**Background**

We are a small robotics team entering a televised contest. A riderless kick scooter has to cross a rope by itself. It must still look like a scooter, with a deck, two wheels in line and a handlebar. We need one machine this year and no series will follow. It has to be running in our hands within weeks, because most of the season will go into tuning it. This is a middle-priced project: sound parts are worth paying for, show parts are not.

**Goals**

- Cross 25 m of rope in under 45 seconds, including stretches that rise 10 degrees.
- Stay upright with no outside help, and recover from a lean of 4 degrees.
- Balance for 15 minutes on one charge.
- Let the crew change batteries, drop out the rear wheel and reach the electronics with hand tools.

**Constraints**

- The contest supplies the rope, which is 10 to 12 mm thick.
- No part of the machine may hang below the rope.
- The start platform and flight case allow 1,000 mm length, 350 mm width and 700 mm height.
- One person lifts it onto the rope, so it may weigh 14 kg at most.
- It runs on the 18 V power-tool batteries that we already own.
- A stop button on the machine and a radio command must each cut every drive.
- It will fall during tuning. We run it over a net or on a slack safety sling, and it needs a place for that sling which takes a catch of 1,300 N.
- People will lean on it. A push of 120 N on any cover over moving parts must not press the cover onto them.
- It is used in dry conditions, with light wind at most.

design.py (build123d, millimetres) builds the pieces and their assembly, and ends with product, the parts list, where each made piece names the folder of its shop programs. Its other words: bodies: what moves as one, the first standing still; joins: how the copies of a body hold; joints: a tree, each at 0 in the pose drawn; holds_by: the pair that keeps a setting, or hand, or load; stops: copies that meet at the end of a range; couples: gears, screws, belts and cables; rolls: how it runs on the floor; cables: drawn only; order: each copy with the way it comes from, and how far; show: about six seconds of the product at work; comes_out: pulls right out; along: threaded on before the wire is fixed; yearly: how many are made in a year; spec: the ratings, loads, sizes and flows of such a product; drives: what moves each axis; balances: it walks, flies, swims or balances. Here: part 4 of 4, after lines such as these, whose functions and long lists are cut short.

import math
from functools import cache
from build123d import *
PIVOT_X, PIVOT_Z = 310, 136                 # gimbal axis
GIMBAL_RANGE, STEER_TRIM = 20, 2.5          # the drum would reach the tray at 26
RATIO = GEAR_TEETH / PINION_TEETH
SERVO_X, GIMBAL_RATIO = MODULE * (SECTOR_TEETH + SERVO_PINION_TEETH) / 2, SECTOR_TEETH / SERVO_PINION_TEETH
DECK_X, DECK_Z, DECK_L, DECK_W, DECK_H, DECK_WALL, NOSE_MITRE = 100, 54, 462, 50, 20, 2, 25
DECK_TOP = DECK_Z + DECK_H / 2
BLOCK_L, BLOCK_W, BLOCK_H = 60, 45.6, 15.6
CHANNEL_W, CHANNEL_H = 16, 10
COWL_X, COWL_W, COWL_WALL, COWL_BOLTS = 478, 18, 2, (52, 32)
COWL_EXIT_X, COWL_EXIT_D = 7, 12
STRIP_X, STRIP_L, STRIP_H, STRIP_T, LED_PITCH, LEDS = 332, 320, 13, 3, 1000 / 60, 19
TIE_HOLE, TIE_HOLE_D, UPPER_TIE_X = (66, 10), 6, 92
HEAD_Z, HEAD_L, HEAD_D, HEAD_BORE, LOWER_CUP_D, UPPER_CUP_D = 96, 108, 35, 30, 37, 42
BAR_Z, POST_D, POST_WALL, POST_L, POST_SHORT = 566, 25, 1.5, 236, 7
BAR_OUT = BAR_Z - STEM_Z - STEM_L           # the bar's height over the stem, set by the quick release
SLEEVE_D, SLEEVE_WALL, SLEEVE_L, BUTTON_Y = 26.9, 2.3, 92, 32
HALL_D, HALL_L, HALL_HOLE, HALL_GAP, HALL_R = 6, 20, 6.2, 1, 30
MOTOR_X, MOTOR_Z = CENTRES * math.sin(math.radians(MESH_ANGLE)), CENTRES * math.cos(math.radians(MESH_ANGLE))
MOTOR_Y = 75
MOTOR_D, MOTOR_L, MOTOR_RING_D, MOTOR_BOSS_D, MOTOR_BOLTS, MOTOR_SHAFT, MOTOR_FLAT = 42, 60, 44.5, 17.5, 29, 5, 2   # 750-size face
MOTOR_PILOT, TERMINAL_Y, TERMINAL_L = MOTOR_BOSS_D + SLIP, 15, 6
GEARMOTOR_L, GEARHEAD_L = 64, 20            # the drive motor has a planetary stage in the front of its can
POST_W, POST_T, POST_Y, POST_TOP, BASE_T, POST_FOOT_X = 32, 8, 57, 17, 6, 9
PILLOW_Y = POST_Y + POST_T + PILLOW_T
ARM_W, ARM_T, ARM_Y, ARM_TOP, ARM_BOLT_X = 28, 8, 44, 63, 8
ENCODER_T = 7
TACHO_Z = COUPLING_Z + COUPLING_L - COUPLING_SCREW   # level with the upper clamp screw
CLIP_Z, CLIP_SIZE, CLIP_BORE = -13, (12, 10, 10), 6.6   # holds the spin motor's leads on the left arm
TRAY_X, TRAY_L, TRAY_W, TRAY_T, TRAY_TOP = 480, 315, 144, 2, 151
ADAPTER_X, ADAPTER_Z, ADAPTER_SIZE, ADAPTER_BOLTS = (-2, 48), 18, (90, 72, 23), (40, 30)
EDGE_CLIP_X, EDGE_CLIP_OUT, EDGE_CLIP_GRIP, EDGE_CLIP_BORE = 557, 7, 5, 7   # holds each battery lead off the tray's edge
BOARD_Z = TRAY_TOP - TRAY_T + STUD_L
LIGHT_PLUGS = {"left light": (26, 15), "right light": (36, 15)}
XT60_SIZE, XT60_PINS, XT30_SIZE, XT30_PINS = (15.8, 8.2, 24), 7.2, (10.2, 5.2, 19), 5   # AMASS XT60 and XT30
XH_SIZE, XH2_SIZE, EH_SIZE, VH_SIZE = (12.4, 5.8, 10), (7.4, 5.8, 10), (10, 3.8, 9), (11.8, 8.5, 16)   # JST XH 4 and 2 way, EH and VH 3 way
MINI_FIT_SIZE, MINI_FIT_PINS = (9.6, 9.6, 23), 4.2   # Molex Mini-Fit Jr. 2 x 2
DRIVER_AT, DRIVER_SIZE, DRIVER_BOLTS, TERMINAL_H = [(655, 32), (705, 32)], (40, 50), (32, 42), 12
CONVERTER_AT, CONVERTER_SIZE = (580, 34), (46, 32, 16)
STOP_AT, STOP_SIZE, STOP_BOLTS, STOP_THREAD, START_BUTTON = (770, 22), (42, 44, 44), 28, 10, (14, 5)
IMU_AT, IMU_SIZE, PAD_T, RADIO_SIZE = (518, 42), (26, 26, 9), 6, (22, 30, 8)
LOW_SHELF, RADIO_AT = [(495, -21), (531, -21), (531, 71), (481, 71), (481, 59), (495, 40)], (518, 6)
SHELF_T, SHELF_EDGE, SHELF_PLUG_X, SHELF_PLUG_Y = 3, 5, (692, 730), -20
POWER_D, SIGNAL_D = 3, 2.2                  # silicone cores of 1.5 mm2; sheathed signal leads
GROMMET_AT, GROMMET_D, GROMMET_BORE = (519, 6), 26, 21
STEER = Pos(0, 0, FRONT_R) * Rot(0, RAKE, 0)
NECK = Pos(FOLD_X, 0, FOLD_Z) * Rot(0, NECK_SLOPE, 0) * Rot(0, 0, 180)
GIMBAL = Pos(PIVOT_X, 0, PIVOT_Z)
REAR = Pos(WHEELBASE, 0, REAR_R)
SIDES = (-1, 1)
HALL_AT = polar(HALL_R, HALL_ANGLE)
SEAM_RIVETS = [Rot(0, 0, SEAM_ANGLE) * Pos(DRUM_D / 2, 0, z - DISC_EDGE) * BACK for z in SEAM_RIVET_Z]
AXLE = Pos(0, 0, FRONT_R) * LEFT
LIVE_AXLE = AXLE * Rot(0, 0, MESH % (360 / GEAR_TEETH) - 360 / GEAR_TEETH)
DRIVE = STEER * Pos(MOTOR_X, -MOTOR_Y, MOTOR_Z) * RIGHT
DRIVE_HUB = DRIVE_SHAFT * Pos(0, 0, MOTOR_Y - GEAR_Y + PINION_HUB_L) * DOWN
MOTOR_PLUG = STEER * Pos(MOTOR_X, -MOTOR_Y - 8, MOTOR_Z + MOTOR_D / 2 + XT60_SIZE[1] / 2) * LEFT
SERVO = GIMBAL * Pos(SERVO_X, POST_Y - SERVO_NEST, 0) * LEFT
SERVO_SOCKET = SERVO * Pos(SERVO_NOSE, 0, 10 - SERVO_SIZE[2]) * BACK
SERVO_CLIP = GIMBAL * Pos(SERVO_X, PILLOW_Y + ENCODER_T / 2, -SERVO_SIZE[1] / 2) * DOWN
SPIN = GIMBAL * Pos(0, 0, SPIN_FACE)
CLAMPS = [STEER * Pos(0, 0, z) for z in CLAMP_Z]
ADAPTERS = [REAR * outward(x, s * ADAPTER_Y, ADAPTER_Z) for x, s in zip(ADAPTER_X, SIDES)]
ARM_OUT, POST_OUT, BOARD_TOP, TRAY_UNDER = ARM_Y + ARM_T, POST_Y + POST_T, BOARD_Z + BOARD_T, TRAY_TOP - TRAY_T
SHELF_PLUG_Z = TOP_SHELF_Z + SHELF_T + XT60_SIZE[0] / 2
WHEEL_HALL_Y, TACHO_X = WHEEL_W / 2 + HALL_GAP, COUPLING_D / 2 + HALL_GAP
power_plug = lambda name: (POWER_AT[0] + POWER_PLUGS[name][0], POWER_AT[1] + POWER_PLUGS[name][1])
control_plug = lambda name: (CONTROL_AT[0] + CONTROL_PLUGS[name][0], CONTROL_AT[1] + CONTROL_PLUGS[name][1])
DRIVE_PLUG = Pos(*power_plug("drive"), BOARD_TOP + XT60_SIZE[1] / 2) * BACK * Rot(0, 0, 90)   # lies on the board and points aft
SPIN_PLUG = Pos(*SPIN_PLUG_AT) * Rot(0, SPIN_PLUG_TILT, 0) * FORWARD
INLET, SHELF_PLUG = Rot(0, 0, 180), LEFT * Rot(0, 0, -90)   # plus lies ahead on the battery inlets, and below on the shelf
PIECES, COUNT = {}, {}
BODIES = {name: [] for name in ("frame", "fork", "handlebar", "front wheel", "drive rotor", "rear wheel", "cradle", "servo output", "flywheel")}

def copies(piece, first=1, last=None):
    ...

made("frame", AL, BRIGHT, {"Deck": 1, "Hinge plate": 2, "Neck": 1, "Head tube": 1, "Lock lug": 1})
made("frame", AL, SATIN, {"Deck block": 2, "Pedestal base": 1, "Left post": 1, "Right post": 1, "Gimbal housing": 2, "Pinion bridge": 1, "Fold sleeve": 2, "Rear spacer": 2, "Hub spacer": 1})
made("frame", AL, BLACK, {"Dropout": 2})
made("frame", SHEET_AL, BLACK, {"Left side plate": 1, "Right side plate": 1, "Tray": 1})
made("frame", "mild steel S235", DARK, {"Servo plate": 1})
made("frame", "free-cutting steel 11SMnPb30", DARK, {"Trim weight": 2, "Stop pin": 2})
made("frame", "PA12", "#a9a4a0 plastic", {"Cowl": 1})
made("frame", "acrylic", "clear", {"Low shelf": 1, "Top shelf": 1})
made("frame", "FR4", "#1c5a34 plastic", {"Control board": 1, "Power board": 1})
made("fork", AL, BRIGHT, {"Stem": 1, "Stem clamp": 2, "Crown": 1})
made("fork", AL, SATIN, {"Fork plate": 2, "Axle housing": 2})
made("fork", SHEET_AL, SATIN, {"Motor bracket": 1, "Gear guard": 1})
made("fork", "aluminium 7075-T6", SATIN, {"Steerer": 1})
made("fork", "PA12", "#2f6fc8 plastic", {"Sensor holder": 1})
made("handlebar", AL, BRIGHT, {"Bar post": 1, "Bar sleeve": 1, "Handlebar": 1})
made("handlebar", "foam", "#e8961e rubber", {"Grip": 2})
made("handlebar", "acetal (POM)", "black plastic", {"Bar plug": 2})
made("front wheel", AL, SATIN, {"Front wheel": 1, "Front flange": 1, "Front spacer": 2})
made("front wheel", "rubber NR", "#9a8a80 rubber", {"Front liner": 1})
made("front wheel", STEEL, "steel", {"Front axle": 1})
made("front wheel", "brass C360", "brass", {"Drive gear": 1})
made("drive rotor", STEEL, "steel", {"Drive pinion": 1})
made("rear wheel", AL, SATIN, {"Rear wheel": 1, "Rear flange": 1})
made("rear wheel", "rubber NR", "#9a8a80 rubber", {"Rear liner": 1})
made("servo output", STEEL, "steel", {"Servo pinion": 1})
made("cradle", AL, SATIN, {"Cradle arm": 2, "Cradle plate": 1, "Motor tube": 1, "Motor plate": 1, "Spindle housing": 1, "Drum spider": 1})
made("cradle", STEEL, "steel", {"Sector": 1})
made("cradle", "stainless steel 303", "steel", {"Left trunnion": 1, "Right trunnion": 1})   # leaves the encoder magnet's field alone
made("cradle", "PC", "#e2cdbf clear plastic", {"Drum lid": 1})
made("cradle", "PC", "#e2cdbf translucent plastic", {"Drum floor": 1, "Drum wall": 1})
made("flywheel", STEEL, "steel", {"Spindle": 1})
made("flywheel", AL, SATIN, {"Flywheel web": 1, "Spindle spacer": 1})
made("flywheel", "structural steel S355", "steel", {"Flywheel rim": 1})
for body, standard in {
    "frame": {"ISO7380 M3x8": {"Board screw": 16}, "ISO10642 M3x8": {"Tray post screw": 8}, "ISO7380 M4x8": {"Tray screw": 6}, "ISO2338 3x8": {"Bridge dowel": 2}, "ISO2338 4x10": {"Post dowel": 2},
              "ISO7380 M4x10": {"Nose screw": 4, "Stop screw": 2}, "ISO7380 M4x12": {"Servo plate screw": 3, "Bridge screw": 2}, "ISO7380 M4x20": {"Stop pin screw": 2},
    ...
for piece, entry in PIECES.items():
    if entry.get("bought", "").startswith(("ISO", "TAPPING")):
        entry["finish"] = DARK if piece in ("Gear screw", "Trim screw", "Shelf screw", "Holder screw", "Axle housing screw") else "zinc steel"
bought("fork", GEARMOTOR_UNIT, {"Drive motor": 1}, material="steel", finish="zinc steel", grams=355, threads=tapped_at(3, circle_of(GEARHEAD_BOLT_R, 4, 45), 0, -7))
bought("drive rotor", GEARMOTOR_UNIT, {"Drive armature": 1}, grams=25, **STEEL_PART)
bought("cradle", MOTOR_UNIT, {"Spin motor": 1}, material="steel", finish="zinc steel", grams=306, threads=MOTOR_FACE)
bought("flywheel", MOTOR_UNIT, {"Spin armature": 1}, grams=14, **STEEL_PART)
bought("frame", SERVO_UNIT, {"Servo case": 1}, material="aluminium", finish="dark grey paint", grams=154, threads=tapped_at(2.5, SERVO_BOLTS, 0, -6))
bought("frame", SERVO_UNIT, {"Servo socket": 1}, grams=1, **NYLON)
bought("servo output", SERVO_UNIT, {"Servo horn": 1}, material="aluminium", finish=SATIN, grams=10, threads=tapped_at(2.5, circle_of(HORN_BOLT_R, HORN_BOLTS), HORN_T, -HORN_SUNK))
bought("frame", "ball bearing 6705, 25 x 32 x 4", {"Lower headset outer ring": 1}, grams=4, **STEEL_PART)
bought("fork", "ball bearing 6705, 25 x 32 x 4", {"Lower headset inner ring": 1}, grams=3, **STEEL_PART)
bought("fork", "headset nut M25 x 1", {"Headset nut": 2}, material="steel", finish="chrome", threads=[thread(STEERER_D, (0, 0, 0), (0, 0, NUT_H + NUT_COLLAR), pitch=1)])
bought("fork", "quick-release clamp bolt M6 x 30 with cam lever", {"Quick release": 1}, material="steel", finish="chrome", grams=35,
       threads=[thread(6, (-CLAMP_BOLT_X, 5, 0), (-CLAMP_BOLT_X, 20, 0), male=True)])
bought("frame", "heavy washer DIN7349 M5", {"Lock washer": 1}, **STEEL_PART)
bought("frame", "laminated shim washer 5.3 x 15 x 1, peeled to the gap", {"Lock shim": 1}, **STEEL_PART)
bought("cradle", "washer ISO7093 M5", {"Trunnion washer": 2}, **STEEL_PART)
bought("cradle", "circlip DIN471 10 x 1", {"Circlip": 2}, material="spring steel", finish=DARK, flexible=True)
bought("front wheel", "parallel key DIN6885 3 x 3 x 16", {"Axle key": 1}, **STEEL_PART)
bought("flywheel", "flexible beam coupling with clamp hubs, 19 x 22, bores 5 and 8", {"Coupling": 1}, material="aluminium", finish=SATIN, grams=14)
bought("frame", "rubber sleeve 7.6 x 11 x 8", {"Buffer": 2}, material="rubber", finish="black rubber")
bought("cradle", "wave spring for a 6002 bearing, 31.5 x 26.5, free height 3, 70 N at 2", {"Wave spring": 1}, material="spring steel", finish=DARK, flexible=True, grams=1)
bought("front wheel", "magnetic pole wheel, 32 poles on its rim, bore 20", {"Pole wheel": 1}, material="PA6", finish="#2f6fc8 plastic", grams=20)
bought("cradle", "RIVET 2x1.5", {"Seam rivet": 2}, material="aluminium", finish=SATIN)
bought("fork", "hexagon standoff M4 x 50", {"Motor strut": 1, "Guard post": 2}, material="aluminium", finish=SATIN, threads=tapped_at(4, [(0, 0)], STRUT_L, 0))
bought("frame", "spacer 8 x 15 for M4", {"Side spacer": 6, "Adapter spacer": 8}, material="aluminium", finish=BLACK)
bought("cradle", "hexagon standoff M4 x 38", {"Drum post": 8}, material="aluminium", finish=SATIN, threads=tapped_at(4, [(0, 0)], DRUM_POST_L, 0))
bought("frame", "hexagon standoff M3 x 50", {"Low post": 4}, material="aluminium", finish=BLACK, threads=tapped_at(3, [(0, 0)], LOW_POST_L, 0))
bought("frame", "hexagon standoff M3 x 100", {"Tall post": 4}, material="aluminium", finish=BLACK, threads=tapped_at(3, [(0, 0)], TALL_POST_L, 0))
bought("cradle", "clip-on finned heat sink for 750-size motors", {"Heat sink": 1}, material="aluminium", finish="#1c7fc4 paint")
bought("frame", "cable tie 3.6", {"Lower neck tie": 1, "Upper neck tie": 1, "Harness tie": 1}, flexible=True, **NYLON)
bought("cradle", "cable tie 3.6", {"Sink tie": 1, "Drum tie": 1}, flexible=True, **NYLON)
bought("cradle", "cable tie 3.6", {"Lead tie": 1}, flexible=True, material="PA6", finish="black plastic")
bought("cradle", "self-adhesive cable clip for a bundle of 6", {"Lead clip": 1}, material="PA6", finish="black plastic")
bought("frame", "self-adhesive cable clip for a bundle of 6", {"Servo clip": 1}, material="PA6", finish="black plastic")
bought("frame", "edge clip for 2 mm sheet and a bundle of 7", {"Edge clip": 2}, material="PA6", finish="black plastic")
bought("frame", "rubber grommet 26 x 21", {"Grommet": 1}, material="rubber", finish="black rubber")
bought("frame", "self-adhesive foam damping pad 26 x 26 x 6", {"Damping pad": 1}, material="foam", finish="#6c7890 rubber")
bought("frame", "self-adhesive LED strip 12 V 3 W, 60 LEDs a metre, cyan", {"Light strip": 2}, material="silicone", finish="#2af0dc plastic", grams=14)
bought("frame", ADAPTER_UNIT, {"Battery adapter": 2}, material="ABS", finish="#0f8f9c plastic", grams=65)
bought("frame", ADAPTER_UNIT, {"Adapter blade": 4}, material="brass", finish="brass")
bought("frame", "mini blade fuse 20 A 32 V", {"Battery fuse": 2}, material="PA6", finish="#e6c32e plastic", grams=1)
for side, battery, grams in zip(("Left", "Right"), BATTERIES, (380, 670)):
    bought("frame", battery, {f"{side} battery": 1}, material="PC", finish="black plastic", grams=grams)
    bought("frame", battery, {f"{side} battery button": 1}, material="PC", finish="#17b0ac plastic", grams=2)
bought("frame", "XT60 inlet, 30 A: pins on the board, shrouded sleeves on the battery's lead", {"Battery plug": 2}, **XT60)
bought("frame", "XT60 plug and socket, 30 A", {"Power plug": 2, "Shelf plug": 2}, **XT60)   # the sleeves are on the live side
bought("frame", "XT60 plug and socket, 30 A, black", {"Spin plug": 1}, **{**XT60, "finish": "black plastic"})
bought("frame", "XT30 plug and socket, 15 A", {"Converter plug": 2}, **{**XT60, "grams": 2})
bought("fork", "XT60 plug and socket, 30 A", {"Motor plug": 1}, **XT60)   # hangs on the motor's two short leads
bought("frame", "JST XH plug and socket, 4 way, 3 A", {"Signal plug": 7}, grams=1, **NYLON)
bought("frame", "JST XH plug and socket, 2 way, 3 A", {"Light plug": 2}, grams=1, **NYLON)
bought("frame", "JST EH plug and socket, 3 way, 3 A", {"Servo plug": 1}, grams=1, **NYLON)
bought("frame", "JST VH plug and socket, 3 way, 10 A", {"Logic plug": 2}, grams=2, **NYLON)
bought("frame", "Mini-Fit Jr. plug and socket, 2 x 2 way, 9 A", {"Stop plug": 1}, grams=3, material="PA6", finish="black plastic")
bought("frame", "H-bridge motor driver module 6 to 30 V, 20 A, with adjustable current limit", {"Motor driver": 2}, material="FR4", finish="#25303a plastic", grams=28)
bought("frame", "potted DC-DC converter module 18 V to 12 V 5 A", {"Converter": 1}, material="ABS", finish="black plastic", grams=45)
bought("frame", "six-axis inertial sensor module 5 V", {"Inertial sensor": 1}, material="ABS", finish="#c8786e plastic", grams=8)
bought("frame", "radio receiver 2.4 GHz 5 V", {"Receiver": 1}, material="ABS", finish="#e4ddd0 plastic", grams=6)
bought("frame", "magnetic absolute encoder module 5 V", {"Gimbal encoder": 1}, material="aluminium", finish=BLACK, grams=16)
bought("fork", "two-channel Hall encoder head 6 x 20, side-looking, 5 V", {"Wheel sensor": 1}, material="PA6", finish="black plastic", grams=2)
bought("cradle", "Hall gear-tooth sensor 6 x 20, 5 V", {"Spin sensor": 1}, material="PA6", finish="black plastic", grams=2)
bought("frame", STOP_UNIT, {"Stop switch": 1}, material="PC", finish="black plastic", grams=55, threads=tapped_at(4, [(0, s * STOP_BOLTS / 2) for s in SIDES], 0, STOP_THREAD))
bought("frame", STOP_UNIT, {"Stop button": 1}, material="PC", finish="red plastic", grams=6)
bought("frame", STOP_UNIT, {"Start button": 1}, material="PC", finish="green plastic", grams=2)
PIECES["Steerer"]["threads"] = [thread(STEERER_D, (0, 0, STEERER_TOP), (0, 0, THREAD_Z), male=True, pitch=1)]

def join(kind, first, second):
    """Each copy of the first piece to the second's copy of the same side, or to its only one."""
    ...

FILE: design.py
# A plug and its socket are one piece here: only the socket is soldered, or taped to the shelf, and the plug pulls out
# The hinge plates are tacked with the neck bolted between them as a jig; the order shows the neck going in after
JOINS = [pair for kind, pairs in {
    "weld": [("Hinge plate", "Deck"), ("Neck", "Head tube"), ("Lock lug", "Neck"), ("Bar post", "Bar sleeve"), ("Gear guard", "Motor bracket")],   # TIG
    "press": [("Lower headset inner ring", "Steerer"), ("Upper headset outer ring", "Head tube"), ("Front outer ring", "Axle housing"),
              ("Rear outer ring", "Rear wheel"), ("Gimbal outer ring", "Gimbal housing"), ("Spindle inner ring", "Spindle"),
              ("Pinion outer ring", "Pinion bridge"), ("Buffer", "Stop pin"), ("Fork dowel", "Crown"), ("Bridge dowel", "Pinion bridge"),
              ("Post dowel-1", "Left post"), ("Post dowel-2", "Right post"), ("Battery fuse", "Battery adapter"),
              ("Grip", "Handlebar"), ("Bar plug", "Handlebar"), ("Dropout clinch nut", "Dropout"), ("Board standoff", "Tray"), ("Tray clinch nut", "Tray"),
              *((c, "Left side plate") for c in copies("Adapter clinch nut", 1, 4)), *((c, "Right side plate") for c in copies("Adapter clinch nut", 5))],
    "clamp": [("Stem clamp", "Stem"), ("Stem", "Steerer"), ("Coupling", "Spindle"), ("Coupling", "Spin armature"), ("Edge clip", "Tray")],
    "snap": [("Left battery", "Battery adapter-1"), ("Right battery", "Battery adapter-2")],
    "glue": [("Light strip", "Deck"), ("Wheel sensor", "Sensor holder"), ("Spin sensor", "Motor tube"), ("Encoder magnet", "Right trunnion"), ("Lead clip", "Cradle arm-1"),
             ("Damping pad", "Tray"), ("Inertial sensor", "Damping pad"), ("Converter", "Tray"), ("Receiver", "Low shelf"), ("Shelf plug", "Top shelf"),
             ("Pole wheel", "Front wheel"), ("Servo clip", "Servo case")],
    "solder": [*((plug, "Control board") for plug in ("Signal plug", "Light plug", "Servo plug", "Converter plug-1", "Logic plug-1")),
               *((plug, "Power board") for plug in ("Battery plug", "Power plug", "Stop plug", "Converter plug-2", "Logic plug-2"))],
    "tie": [("Lower neck tie", "Neck"), ("Upper neck tie", "Neck"), ("Sink tie", "Heat sink"),
            ("Sink tie", "Spin motor"), ("Lead tie", "Spin motor"), ("Drum tie", "Drum wall")],
}.items() for first, second in pairs for pair in join(kind, first, second)]


def point(frame, x=0, y=0, z=0):
    return [round(v, 3) for v in (frame * Pos(x, y, z)).position]


def way(frame, x, y, z):
    return [round(b - a, 5) for a, b in zip(frame.position, (frame * Pos(x, y, z)).position)]


def put(names, direction=None, travel=30, **more):
    """One step of the assembly; a piece's name stands for all its copies."""
    names = [copy for name in ([names] if isinstance(names, str) else names) for copy in (copies(name) if name in COUNT else [name])]
    return {"put": names, **({"from": list(direction), "travel": travel} if direction else {}), **more}


def half(piece, side):
    """The copies on the left (-1) or the right (1)."""
    count = COUNT[piece] // 2
    return copies(piece, 1, count) if side < 0 else copies(piece, count + 1)


def group(name, *steps):
    return {"group": name, "steps": list(steps)}


UP, UNDER, AHEAD, ASTERN, PORT, STARBOARD = (0, 0, 1), (0, 0, -1), (-1, 0, 0), (1, 0, 0), (0, -1, 0), (0, 1, 0)
STEM_UP, STEM_DOWN, STEM_AHEAD = way(STEER, 0, 0, 1), way(STEER, 0, 0, -1), way(STEER, -1, 0, 0)


def both_sides(*pieces, inside=False, travel=30):
    return [put([c for piece in pieces for c in half(piece, s)], (0, -s if inside else s, 0), travel) for s in SIDES]


def fork_leg(s, *more):
    return group(f"fork leg {s}", put(half("Fork plate", s)), put(half("Axle housing", s), (0, s, 0)), put(half("Axle housing screw", s), (0, s, 0)),
                 put(half("Front outer ring", s) + half("Front inner ring", s), (0, s, 0)), *more)


def pedestal_leg(s, post, *more):
    return group(f"pedestal leg {s}", put(post), put(half("Post dowel", s), UNDER, 10), put(half("Gimbal housing", s), (0, s, 0)),
                 put(half("Gimbal outer ring", s) + half("Gimbal inner ring", s), (0, s, 0)), *more,
                 put(half("Stop pin", s), (0, -s, 0)), put(half("Stop pin screw", s), (0, s, 0)), put(half("Buffer", s), (0, -s, 0)))


def side_group(s, plate):
    return group(plate, put(plate), put(half("Adapter clinch nut", s), (0, -s, 0), 10))


# The flywheel is balanced on its spindle, by drilling the rim, before the drum is closed; the order has no such step
# Each bearing is pressed on the bench, by its tight ring; its other ring slides into place
ORDER = [
    put("Deck"), put("Hinge plate", UP), put("Deck block-2", AHEAD, 260), put("Deck block-1", AHEAD, 100), *both_sides("Nose screw"),
    put("Pedestal base", UP), put("Base screw", UP),
    group("neck", put("Neck"), put("Head tube", way(NECK, 1, 0, 0), 60), put("Lock lug", STEM_AHEAD, 12), put("Fold sleeve", PORT),
          put(["Upper headset outer ring", "Upper headset inner ring"], STEM_UP)),
    put("@neck", way(NECK, 1, 0, 0), 140), put("Fold bolt", PORT, 45), put("Fold nut", STARBOARD),
    group("steerer", put("Crown"), put("Steerer", STEM_UP, 45), put("Steerer screw", STEM_AHEAD), *both_sides("Fork dowel", travel=10),
          put(["Lower headset outer ring", "Lower headset inner ring"], STEM_UP, 170)),
    put("@steerer", STEM_DOWN, 220), put("Headset nut-1", STEM_UP, 65), put("Headset nut-2", STEM_UP, 65),
    put("Lock shim", PORT), put("Lock washer", STEM_DOWN), put("Lock screw", STEM_DOWN, 40),
    fork_leg(-1, put("Motor strut", PORT), put("Strut screw-1", STARBOARD), put("Guard post", PORT), put(copies("Guard screw", 1, 2), STARBOARD)), put("@fork leg -1", PORT), put(copies("Fork screw", 1, 2), PORT),
    put("Sensor holder", PORT), put("Holder screw", PORT), put("Wheel sensor", PORT),
    put("Front axle", PORT, 90), put("Front spacer-1", STARBOARD, 75), put("Axle key", way(LIVE_AXLE, 1, 0, 0), 8),
    group("front wheel", put("Front wheel"), put("Front liner", PORT), put("Front flange", PORT), put("Front wheel screw", PORT), put("Pole wheel", PORT)),
    put("@front wheel", STARBOARD, 70), put("Front spacer-2", STARBOARD, 40),
    fork_leg(1), put("@fork leg 1", STARBOARD), put(copies("Fork screw", 3), STARBOARD), put("Front axle nut", STARBOARD),
    put("Drive gear", PORT), put("Gear screw", PORT),
    group("travel drive", put("Motor bracket"), put("Gear guard", STARBOARD), put(["Drive motor", "Drive armature"], PORT), put("Drive motor screw", STARBOARD, 12),
          put("Drive pinion", STARBOARD, 22), put("Pinion set screw", way(DRIVE_HUB, 1, 0, 0), 8)),
    put("@travel drive", PORT, 50), put(["Bracket screw", "Strut screw-2", *copies("Guard screw", 3)], PORT), put("Motor plug", STEM_UP, 15),

    put("Cowl", UP, 50), put("Cowl screw", UP, 15),
    *(group(f"dropout {s}", put(half("Dropout", s)), put(half("Dropout clinch nut", s), (0, -s, 0), 10)) for s in SIDES),
    put("@dropout -1", PORT), put("@dropout 1", STARBOARD), *both_sides("Dropout screw"), *both_sides("Dropout nut", inside=True, travel=12),
    group("rear wheel", put("Rear wheel"), put("Rear liner", PORT), put("Rear flange", PORT), put("Rear wheel screw", PORT),
          put(["Rear outer ring-1", "Rear inner ring-1"], PORT), put("Hub spacer", STARBOARD), put(["Rear outer ring-2", "Rear inner ring-2"], STARBOARD),
          *both_sides("Rear spacer"), put("Rear axle", PORT, 75)),
    put("@rear wheel", UNDER, 120), put("Rear axle nut", STARBOARD),

    group("gyro", put(["Spin motor", "Spin armature"]), put("Motor plate", UP), put("Spin motor screw", UP), put("Coupling", UP), put("Motor tube", UP, 45),
          put("Spin sensor", ASTERN),
          group("cradle", put("Cradle arm-1"), put("Left trunnion", PORT), put("Trunnion washer-1", STARBOARD), put("Trunnion screw-1", STARBOARD),
                put("Lead clip", STARBOARD)),
          group("sector arm", put("Cradle arm-2"), put("Right trunnion", STARBOARD), put("Sector", PORT), put("Sector screw", PORT),
                put("Trunnion washer-2", PORT), put("Trunnion screw-2", PORT)),
          put("Cradle plate", UP),
          group("cartridge", put("Spindle"), put(["Spindle outer ring-2", "Spindle inner ring-2"], UNDER, 70), put("Spindle spacer", UNDER, 60),
                put("Spindle housing", UNDER, 70), put("Wave spring", UNDER, 35), put(["Spindle outer ring-1", "Spindle inner ring-1"], UNDER), put("Spindle nut", UNDER)),
          put("@cartridge", UP, 45), put("Tie screw", UNDER, 65), put("@cradle", UNDER, 30), put("@sector arm", UNDER, 30), put("Arm screw", UP),
          put("Heat sink", AHEAD, 30), put("Sink tie", in_place="tied"), put("Lead tie", in_place="tied"),
          put("Drum floor", UP, 50), put("Drum spider", UP, 50), put("Floor screw", UP),
          group("flywheel", put("Flywheel rim"), put("Flywheel web", UP), put("Rim screw", UP)),
          put("@flywheel", UP, 40), put("Web screw", UP), put("Drum post", UP, 50), put("Drum post screw", UNDER),
          group("drum wall", put("Drum wall"), put("Seam rivet", way(SEAM_RIVETS[0], 0, 0, 1), 6)), put("@drum wall", UP, 55),
          put("Drum lid", UP), put("Lid screw", UP), put("Drum tie", in_place="tied"),
          pedestal_leg(-1, "Left post", put("Left housing screw", PORT)), put("@pedestal leg -1", PORT, 40), put("Circlip-1", PORT, 10),
          group("bridge", put("Pinion bridge"), put(["Pinion outer ring", "Pinion inner ring", "Bridge dowel"], STARBOARD)),
          group("servo", put("Servo plate"), put(["Servo case", "Servo horn", "Servo socket"], STARBOARD), put("Servo screw", PORT), put("Servo pinion", PORT),
                put("Horn screw", PORT), put("@bridge", PORT, 35), put("Bridge screw", STARBOARD, 15), put("Servo clip", UNDER),
                put("Trim weight-1", STARBOARD), put("Trim weight-2", STARBOARD), put("Trim screw", STARBOARD)),
          pedestal_leg(1, "Right post", put("@servo", PORT, 55), put("Servo plate screw", STARBOARD)), put("@pedestal leg 1", STARBOARD, 60), put("Circlip-2", STARBOARD, 10),
          put("Encoder magnet", STARBOARD), put("Gimbal encoder", STARBOARD), put("Right housing screw", STARBOARD)),
    put("@gyro", UP, 60), put("Post screw", UNDER),

    *both_sides("Side spacer"), side_group(-1, "Left side plate"), side_group(1, "Right side plate"),
    put("@Left side plate", PORT), put("@Right side plate", STARBOARD), *both_sides("Side screw"),
    group("control board", put("Control board"), put(["Signal plug", "Light plug", "Servo plug", "Converter plug-1", "Logic plug-1"], UP)),
    group("power board", put("Power board"), put(["Battery plug", "Power plug", "Stop plug", "Converter plug-2", "Logic plug-2"], UP)),
    # The tray is built, wired and tried as a unit, and screwed on from below
    group("tray", put("Tray"), put("Board standoff", UNDER, 12), put("Tray clinch nut", UP, 10), put("Grommet", UP, 10), *both_sides("Edge clip", travel=10),
          put("@control board", UP), put("@power board", UP), put("Motor driver", UP), put("Board screw", UP, 12),
          put(["Converter", "Damping pad"], UP), put("Inertial sensor", UP), put(["Stop switch", "Stop button", "Start button"], UP), put("Stop screw", UNDER),
          put(["Low post", "Tall post"], UP), put("Tray post screw", UNDER), put(["Low shelf", "Top shelf"], UP), put("Shelf screw", UP, 15), put(["Receiver", "Shelf plug"], UP)),
    put("@tray", UP, 20), put("Tray screw", UNDER, 12), put("Spin plug", PORT),
    *both_sides("Adapter spacer"), *both_sides("Battery adapter", "Adapter blade"), *both_sides("Adapter screw", travel=40),
    put("Battery fuse-1", UNDER, 12), put("Battery fuse-2", UP, 12),
    *both_sides("Light strip"), put(["Lower neck tie", "Upper neck tie", "Harness tie"], in_place="tied"),

    put("Stem clamp-1", STEM_UP, 45), put("Stem", STEM_UP, 45), put("Clamp bolt", PORT, 35), put("Clamp nut-1", STARBOARD), put("Stem clamp-2", STEM_UP),
    group("handlebar", put("Bar post"), put("Bar sleeve", STEM_UP), put("Handlebar", PORT, 210), put("Bar screw", STEM_AHEAD, 15),
          *both_sides("Grip", travel=115), *both_sides("Bar plug")),
    put("@handlebar", STEM_UP, 220), put("Quick release", PORT, 35), put("Clamp nut-2", STARBOARD),
    put(["Left battery", "Left battery button"], ASTERN, 110), put(["Right battery", "Right battery button"], ASTERN, 110),
]

# ---------------------------------------------------------------- cables
SWEEP = 25                                  # the longest run-in of a bend


def legs_of(path):
    """The corners of a way, each with the body that holds it; a body's name in the list holds from there on."""
    body, holders, spots = "frame", [], []
    for item in path:
        if isinstance(item, str):
            body = item
        else:
            holders.append(body)
            spots.append(Vector(*item))
    return holders, spots, [b - a for a, b in zip(spots, spots[1:])]


def cable(d, finish, path):
    """From terminal to terminal, with every corner swept."""
    holders, spots, legs = legs_of(path)
    marks = [(holders[0], spots[0], legs[0])]
    for k in range(1, len(legs)):
        sweep = min(SWEEP, legs[k - 1].length / (1 if k == 1 else 2), legs[k].length / (1 if k == len(legs) - 1 else 2))
        marks += [(holders[k], spots[k] + leg.normalized() * s * sweep, leg) for s, leg in zip(SIDES, legs[k - 1:k + 1])]
    marks = [m for k, m in enumerate(marks) if k == 0 or min((m[1] - marks[k - 1][1]).length, (m[1] - spots[-1]).length) > 3]
    marks.append((holders[-1], spots[-1], legs[-1]))
    return {"d": d, "finish": finish, "through": [[body, [round(v, 2) for v in at], [round(v, 4) for v in leg.normalized()]] for body, at, leg in marks]}


def signal(*path, finish="black rubber"):
    return [cable(SIGNAL_D, finish, path)]


def pair(first, last, *path, twist=0):
    """A red and a black core side by side; first leads from the middle of one end to its red terminal, and last to either terminal of the other.
    twist turns the cores about each other along the way, so that red ends on plus."""
    holders, spots, legs = legs_of(path)
    side, offsets = Vector(*first), [Vector(*first)] * 2
    for before, after in zip(legs[1:-2], legs[2:-1]):
        along = (before.normalized() + after.normalized()).normalized()
        side = (side - along * side.dot(along)).normalized().rotate(Axis((0, 0, 0), along), twist / (len(legs) - 2))
        offsets.append(side * (POWER_D / 2 + 0.1))
    offsets += [Vector(*last) * math.copysign(1, side.dot(Vector(*last)))] * 2
    return [cable(POWER_D, f"{colour} rubber", [item for body, at, aside in zip(holders, spots, offsets) for item in (body, at + aside * s)])
            for colour, s in (("#d8391c", 1), ("black", -1))]


def rise(at, top, to):
    """Straight up from a terminal."""
    return (*at, top), (*at, to)


def drop(at, start, top):
    return rise(at, top, start)[::-1]


def through_tray(x, y, top, bottom):
    return rise((GROMMET_AT[0] + x, GROMMET_AT[1] + y), top, bottom)


PIN = XT60_PINS / 2
PINS_X, PINS_Y, PINS_Z = (PIN, 0, 0), (0, PIN, 0), (0, 0, PIN)
INLET_PLUS, SHELF_PLUS = (way(plug, PIN, 0, 0) for plug in (INLET, SHELF_PLUG))
XT30_X, XT30_Y, STOP_PINS = (XT30_PINS / 2, 0, 0), (0, XT30_PINS / 2, 0), (MINI_FIT_PINS / 2, 0, 0)
XT60_TOP, XT30_TOP, XH_TOP, EH_TOP, VH_TOP, MINI_FIT_TOP = (BOARD_TOP + size[2] for size in (XT60_SIZE, XT30_SIZE, XH_SIZE, EH_SIZE, VH_SIZE, MINI_FIT_SIZE))
STOP_ROW, START_ROW = ((power_plug("stop")[0], power_plug("stop")[1] + s * MINI_FIT_PINS / 2) for s in SIDES)
DRIVER_TOP, EDGE_Y = BOARD_Z + TERMINAL_H, TRAY_W / 2 + EDGE_CLIP_OUT
DRIVER_IN, DRIVER_OUT = ([(x, y + s * (DRIVER_BOLTS[1] / 2 - 1)) for x, y in DRIVER_AT] for s in (1, -1))
DRIVER_SIGNAL = [(x + 16, y) for x, y in DRIVER_AT]
SHELF_IN, SHELF_OUT = ([(x, y, SHELF_PLUG_Z) for x in SHELF_PLUG_X] for y in (SHELF_PLUG_Y - XT60_SIZE[2], SHELF_PLUG_Y))
ADAPTER_LEADS = [point(at, -ADAPTER_SIZE[0] / 2, 11 * s, 11) for at, s in zip(ADAPTERS, SIDES)]
CONVERTER_FRONT, CONVERTER_REAR = (CONVERTER_AT[0] + s * CONVERTER_SIZE[0] / 2 for s in SIDES)
STRIP_END, STRIP_Y, DRIVE_TAB = STRIP_X + STRIP_L / 2, DECK_W / 2 + STRIP_T / 2, -GEARMOTOR_L - 3.5
CHANNEL_Z, TAB = DECK_TOP - DECK_WALL - BLOCK_H + CHANNEL_H / 2, -MOTOR_L - 3.5
RISER, CLIP_Y, ON_CAN = COWL_X + COWL_EXIT_X, CLIP_SIZE[2] / 2 - ARM_Y, (MOTOR_D + SIGNAL_D) / 2 + 0.05
ON_MOTOR = STEER * Pos(MOTOR_X, -MOTOR_Y, MOTOR_Z)

# The ties and the clip pinch the leads; they are drawn just touching them
# Rails
#   18 V spin, 20 A: the left battery, through the fuse in its adapter and one relay of the power board; feeds the spin motor's driver.
#   18 V drive, 20 A: the right battery, through the fuse in its adapter and the other relay; feeds the drive motor's driver and the converter.
#   18 V logic, 1 A: taken ahead of the relay through a fuse of its own; feeds the control board and the start button until the battery is taken off.
#   12 V, 5 A: the converter, by way of the control board; feeds the gimbal servo (4.4 A stalled) and the light strips (0.25 A each).
#   5 V, 1 A: the regulator on the control board; feeds the controller, the sensors and the receiver.
# Stop
#   The start button pulls both relays in, and they hold themselves from the drive rail, through the stop button and a transistor of the controller.
#   The stop button, the radio or a dead right battery drops them and cuts all three drives; they stay out until the start button is pressed again.
#   The controller reads the 12 V rail, and clears its commands while that is dead.
#   A dropped relay lays a resistor across its rail, so that the motor brakes through its driver's diodes:
#   the flywheel loses nine tenths of its 1.8 kJ in a minute, and on a rope that rises 10 degrees the robot creeps back at 0.2 m/s at most.
# Drives
#   Spin motor, limited to 15 A: Motor driver-1, a pair through the grommet and the spin plug to the clip under the gimbal axis; its pulses come by the "spin" lead.
#   Drive motor, limited to 5 A: Motor driver-2, a pair through cowl, deck and neck ties to the motor plug; its pulses come by the "drive" lead.
#   Gimbal servo, with its own driver: one three-core lead from the "servo" plug, with 12 V and the buffered bus.
# Inputs of the control board, a sheathed lead of three or four cores each
#   Inertial sensor: "imu". Receiver: "radio". Gimbal encoder: "encoder". Spin sensor: "tacho". Wheel sensor, two channels, 4 mm a count: "wheel".
# Plugs
#   A battery's lead fits only the two inlets; motor feeds, converter, stop box, logic feed, servo, lights and 5 V signals each have a plug of their own kind.
#   In every supply lead, red goes to the plus pin, on the plug's square side, and black to the pin at the cut corners.
CABLES = [
    *pair(INLET_PLUS, PINS_Z, *rise(power_plug("left"), XT60_TOP, 202), (620, -76, 202), (618, -EDGE_Y, 162), (590, -EDGE_Y, 162), (588, -EDGE_Y, 202),
          (EDGE_CLIP_X, -EDGE_Y, 202), (EDGE_CLIP_X, -EDGE_Y, 156), (EDGE_CLIP_X, -EDGE_Y, 134), (518, -76, 114), (512, *ADAPTER_LEADS[0][1:]), ADAPTER_LEADS[0]),
    *pair(INLET_PLUS, PINS_Z, *rise(power_plug("right"), XT60_TOP, 216), (642, EDGE_Y, 216), (EDGE_CLIP_X, EDGE_Y, 200), (EDGE_CLIP_X, EDGE_Y, 120),
          (EDGE_CLIP_X, *ADAPTER_LEADS[1][1:]), ADAPTER_LEADS[1]),
    *pair(STOP_PINS, PINS_X, *rise(STOP_ROW, MINI_FIT_TOP, 208), (692, -58, 226), (712, -60, 282), (752, -60, 268), (722, -60, 220), (790, -62, 172),
          (822, -58, 150), (830, -36, 182), (STOP_AT[0] + 10, -26, 173), (STOP_AT[0] + 10, STOP_AT[1] - STOP_SIZE[1] / 2, 173)),
    *pair(STOP_PINS, PINS_X, *rise(START_ROW, MINI_FIT_TOP, 216), (668, -40, 216), (668, -56, 240), (694, -55, 242), (718, -54, 214),
          (STOP_AT[0] - 10, -56, 180), (STOP_AT[0] - 10, STOP_AT[1] - STOP_SIZE[1] / 2, 180)),
    *pair(PINS_X, SHELF_PLUS, *rise(power_plug("spin"), XT60_TOP, 204), (626, -66, 208), (644, -68, 254), (SHELF_PLUG_X[0], -70, SHELF_PLUG_Z), SHELF_IN[0]),
    *pair(PINS_Y, SHELF_PLUS, point(DRIVE_PLUG, z=XT60_SIZE[2]), point(DRIVE_PLUG, z=50), (790, -70, 170), (752, -74, 214), (756, -78, 270),
          (SHELF_PLUG_X[1], -74, SHELF_PLUG_Z), SHELF_IN[1], twist=90),
    *(core for out, terminal in zip(SHELF_OUT, DRIVER_IN) for core in
      pair(SHELF_PLUS, PINS_X, out, (out[0], 70, SHELF_PLUG_Z), (out[0] - 12, 68, 222), *drop(terminal, 195, DRIVER_TOP))),
    *pair(XT30_X, XT30_Y, *rise(power_plug("converter"), XT30_TOP, 200), (688, -20, 204), (630, 12, 204), (626, 26, 160), (CONVERTER_REAR, 26, 160)),
    *pair(XT30_X, XT30_Y, *rise(control_plug("converter"), XT30_TOP, 204), (540, 30, 200), (538, 30, 160), (CONVERTER_FRONT, 30, 160)),
    *pair(PINS_X, way(SPIN_PLUG, PIN, 0, 0), *rise(DRIVER_OUT[0], DRIVER_TOP, 190), (600, 4, 190), *through_tray(-4, -5, 190, 128), (500, -25, 134),
          point(SPIN_PLUG, z=-26), point(SPIN_PLUG)),
    *pair(way(SPIN_PLUG, PIN, 0, 0), (0, TERMINAL_Y, 0), point(SPIN_PLUG, z=XT60_SIZE[2]), point(SPIN_PLUG, z=46), (372, CLIP_Y, 114),
          "cradle", point(GIMBAL, 28, CLIP_Y, CLIP_Z - 3), *(point(GIMBAL, x, CLIP_Y, CLIP_Z) for x in (16, -26)), (272, -8, 118), (260, -2, 92), (278, 0, 82), point(SPIN, -17, 0, TAB), point(SPIN, -2.4, 0, TAB)),
    *pair(PINS_X, way(STEER, PIN, 0, 0), *rise(DRIVER_OUT[1], DRIVER_TOP, 195), (600, 10, 195), *through_tray(-5, 2, 195, 128), (RISER, -1.5, 128),
          (RISER, -1.5, CHANNEL_Z), (80, -2.5, CHANNEL_Z), (78, -20.5, 98), point(NECK, 54, 20.5, -11), point(NECK, 122, 21, -11), point(NECK, 122, 21, 12),
          point(NECK, 76, 20.5, 12), "fork", point(MOTOR_PLUG, z=-26), point(MOTOR_PLUG)),
    cable(POWER_D, "#d8391c rubber", ["fork", point(MOTOR_PLUG, -PIN, 0, XT60_SIZE[2]), point(ON_MOTOR, -PIN, DRIVE_TAB - 1.5, 26.5),
                                      point(ON_MOTOR, 0, DRIVE_TAB - 1.5, TERMINAL_Y + 0.4)]),
    cable(POWER_D, "black rubber", ["fork", point(MOTOR_PLUG, PIN, 0, XT60_SIZE[2]), point(ON_MOTOR, 8, DRIVE_TAB - 1, 26), point(ON_MOTOR, 20, DRIVE_TAB - 1, 8),
                                    point(ON_MOTOR, 17, DRIVE_TAB, -TERMINAL_Y), point(ON_MOTOR, 2.4, DRIVE_TAB, -TERMINAL_Y)]),
    *signal(*rise(power_plug("logic"), VH_TOP, 196), (596, -30, 198), *drop(control_plug("logic"), 196, VH_TOP), finish="#d8391c rubber"),
    *signal(*rise(control_plug("spin"), XH_TOP, 186), (600, -20, 200), *drop(DRIVER_SIGNAL[0], 200, DRIVER_TOP), finish="white rubber"),
    *signal(*rise(control_plug("drive"), XH_TOP, 186), (606, -14, 204), *drop(DRIVER_SIGNAL[1], 204, DRIVER_TOP), finish="white rubber"),
    *signal(*rise(control_plug("imu"), XH_TOP, 186), (508, -40, 190), (508, 10, 192), *drop(IMU_AT, 190, TRAY_TOP + PAD_T + IMU_SIZE[2])),
    *signal(*rise(control_plug("radio"), XH_TOP, 208), (554, RADIO_AT[1], 208), (RADIO_AT[0] + RADIO_SIZE[0] / 2, RADIO_AT[1], 208), finish="white rubber"),
    *signal(*rise(control_plug("encoder"), XH_TOP, 184), *through_tray(-2, 7, 184, 137), (503, 26, 136), (440, PILLOW_Y, 118),
            *(point(SERVO_CLIP, x, 0, CLIP_SIZE[2] / 2) for x in (24, -30)), *drop((PIVOT_X, PILLOW_Y + ENCODER_T / 2), 100, PIVOT_Z - POST_W / 2)),
    *signal(*rise(control_plug("tacho"), XH_TOP, 184), (552, -2, 184), *through_tray(0.5, -7.5, 184, 137), (504, -8, 138), (468, -12, 138), (420, -14, 120),
            "cradle", (358, -16, 138), (354, -8, 83), point(SPIN, ON_CAN, 0, -70), point(SPIN, ON_CAN, 0, -36), point(GIMBAL, 44, 0, 10), point(GIMBAL, 44, 0, TACHO_Z),
            point(GIMBAL, TACHO_X + HALL_L, 0, TACHO_Z)),

    *signal(*rise(control_plug("wheel"), XH_TOP, 186), *through_tray(0, 0, 186, 124), (RISER, 3.5, 124), (RISER, 3.5, CHANNEL_Z), (72, 4.5, CHANNEL_Z), (54, -30, 62),
            "fork", point(STEER, 20, -42, HALL_AT[1]), point(STEER, HALL_AT[0], -44, HALL_AT[1]), point(STEER, HALL_AT[0], -WHEEL_HALL_Y - HALL_L, HALL_AT[1])),
    cable(POWER_D, "black rubber", [*rise(control_plug("servo"), EH_TOP, 186), *through_tray(4, 5.5, 186, 128), (450, 84, 126),
                                    *(point(SERVO_SOCKET, z=z) for z in (30, EH_SIZE[2]))]),
    *(lead for s, name, x, y in zip(SIDES, LIGHT_PLUGS, (4.5, 7), (-5, -1)) for lead in
      signal(*rise(control_plug(name), XH_TOP, 181), *through_tray(x, y, 181, 128), (522, s * 51, 138), (548, s * 51, 124),
             (536, s * 51, 80), (503, s * STRIP_Y, DECK_Z), (STRIP_END, s * STRIP_Y, DECK_Z), finish="grey rubber")),
]

product = {
    "name": "Rope-traversing scooter robot",
    "yearly": 1,
    "pieces": PIECES,
    "bodies": BODIES,
    "joins": JOINS,
    # The fold is no joint: it is bolted open, as the drum stands where the stem would lie
    # The steering only aligns the wheels, and is then clamped by the lock screw
    "joints": [
        {"name": "steering", "type": "hinge", "on": "frame", "moves": "fork", "at": point(STEER, z=HEAD_Z), "axis": STEM_UP,
         "range": [-STEER_TRIM, STEER_TRIM], "holds_by": ["Crown-1", "Lock shim-1"]},
        # The upper collar and its quick release close the stem's slit end on the bar post
        {"name": "bar height", "type": "slide", "on": "fork", "moves": "handlebar", "at": point(CLAMPS[1]), "axis": STEM_UP,
         "range": [SLEEVE_D / 2 - BAR_OUT, POST_L - BAR_OUT], "comes_out": True, "holds_by": ["Stem-1", "Bar post-1"]},
        {"name": "front wheel", "type": "hinge", "on": "fork", "moves": "front wheel", "at": point(AXLE), "axis": PORT},
        {"name": "drive rotor", "type": "hinge", "on": "fork", "moves": "drive rotor", "at": point(DRIVE), "axis": PORT},
        {"name": "rear wheel", "type": "hinge", "on": "frame", "moves": "rear wheel", "at": point(REAR), "axis": PORT},
        {"name": "gimbal", "type": "hinge", "on": "frame", "moves": "cradle", "at": point(GIMBAL), "axis": STARBOARD, "range": [-GIMBAL_RANGE, GIMBAL_RANGE]},
        {"name": "servo", "type": "hinge", "on": "frame", "moves": "servo output", "at": point(SERVO), "axis": STARBOARD},
        {"name": "flywheel", "type": "hinge", "on": "cradle", "moves": "flywheel", "at": point(GIMBAL), "axis": UP},
    ],
    "stops": [{"joint": "steering", "at": s * STEER_TRIM, "between": ["Crown-1", "Lock screw-1"]} for s in SIDES],
    # The gimbal's gears, the travel gears' inner side and the cradle run open, so hands stay clear while the stop button is out
    "couples": [
        {"follows": "drive rotor", "drive": "front wheel", "ratio": -RATIO, "between": ["Drive pinion-1", "Drive gear-1"]},
        {"follows": "servo", "drive": "gimbal", "ratio": -GIMBAL_RATIO, "between": ["Servo pinion-1", "Sector-1"]},
    ],
    # Front wheel: 0.5 N m x 3 x 0.95 is 35 N at the rope, rated, against 26 N on a rope that rises 10 degrees; it runs there at 0.9 m/s
    #   The V doubles the grip: with 45 N on the wheel, that pull asks a friction of 0.3
    # Gimbal: its load is 1.9 N m of weight at full tilt on that rope, 1.3 to start it and 2.3 from a roll of 0.2 rad/s, 5.5 in all
    #   It then turns 49 degrees a second, which makes 10 N m of righting of the flywheel's 11.6 N m s; a lean of 5 degrees asks 1.7
    "drives": [
        {"joint": "front wheel", "by": ["Drive motor-1", "Drive armature-1"], "rated": 1.4, "peak": 2.8, "speed": 1500},
        {"joint": "gimbal", "by": ["Servo case-1", "Servo horn-1"], "rated": 6, "peak": 30, "speed": 60},
        {"joint": "flywheel", "by": ["Spin motor-1", "Spin armature-1"], "rated": 0.12, "peak": 0.4, "speed": 18000},
    ],
    "rolls": {"along": AHEAD, "wheels": [["front wheel", "Front wheel-1"], ["rear wheel", "Rear wheel-1"]], "driven_by": "front wheel"},
    # It falls when the gyro stops, so it is run over a net, or on a slack sling that is choked round the welded neck behind the head tube
    "balances": True,
    "cables": CABLES,
    "order": ORDER,
    "show": [
        {"light": True, "move": {"flywheel": 540}, "seconds": 1},
        {"move": {"flywheel": 1620, "gimbal": 16, "front wheel": 150}, "seconds": 1.3},
        {"move": {"flywheel": 2880, "gimbal": -16, "front wheel": 400}, "seconds": 1.5},
        {"move": {"flywheel": 3960, "gimbal": 8, "front wheel": 620}, "seconds": 1.3},
        {"move": {"flywheel": 4680, "gimbal": 0, "front wheel": 720}, "seconds": 0.9},
    ],
    "spec": {"grams": 10700, "volts": 18, "watts": 150,
             "loads": [{"on": "Neck-1", "newtons": 1300, "way": UP, "at": point(NECK, UPPER_TIE_X + 20)}, {"on": "Drum lid-1", "newtons": 120, "way": UNDER}]},
}
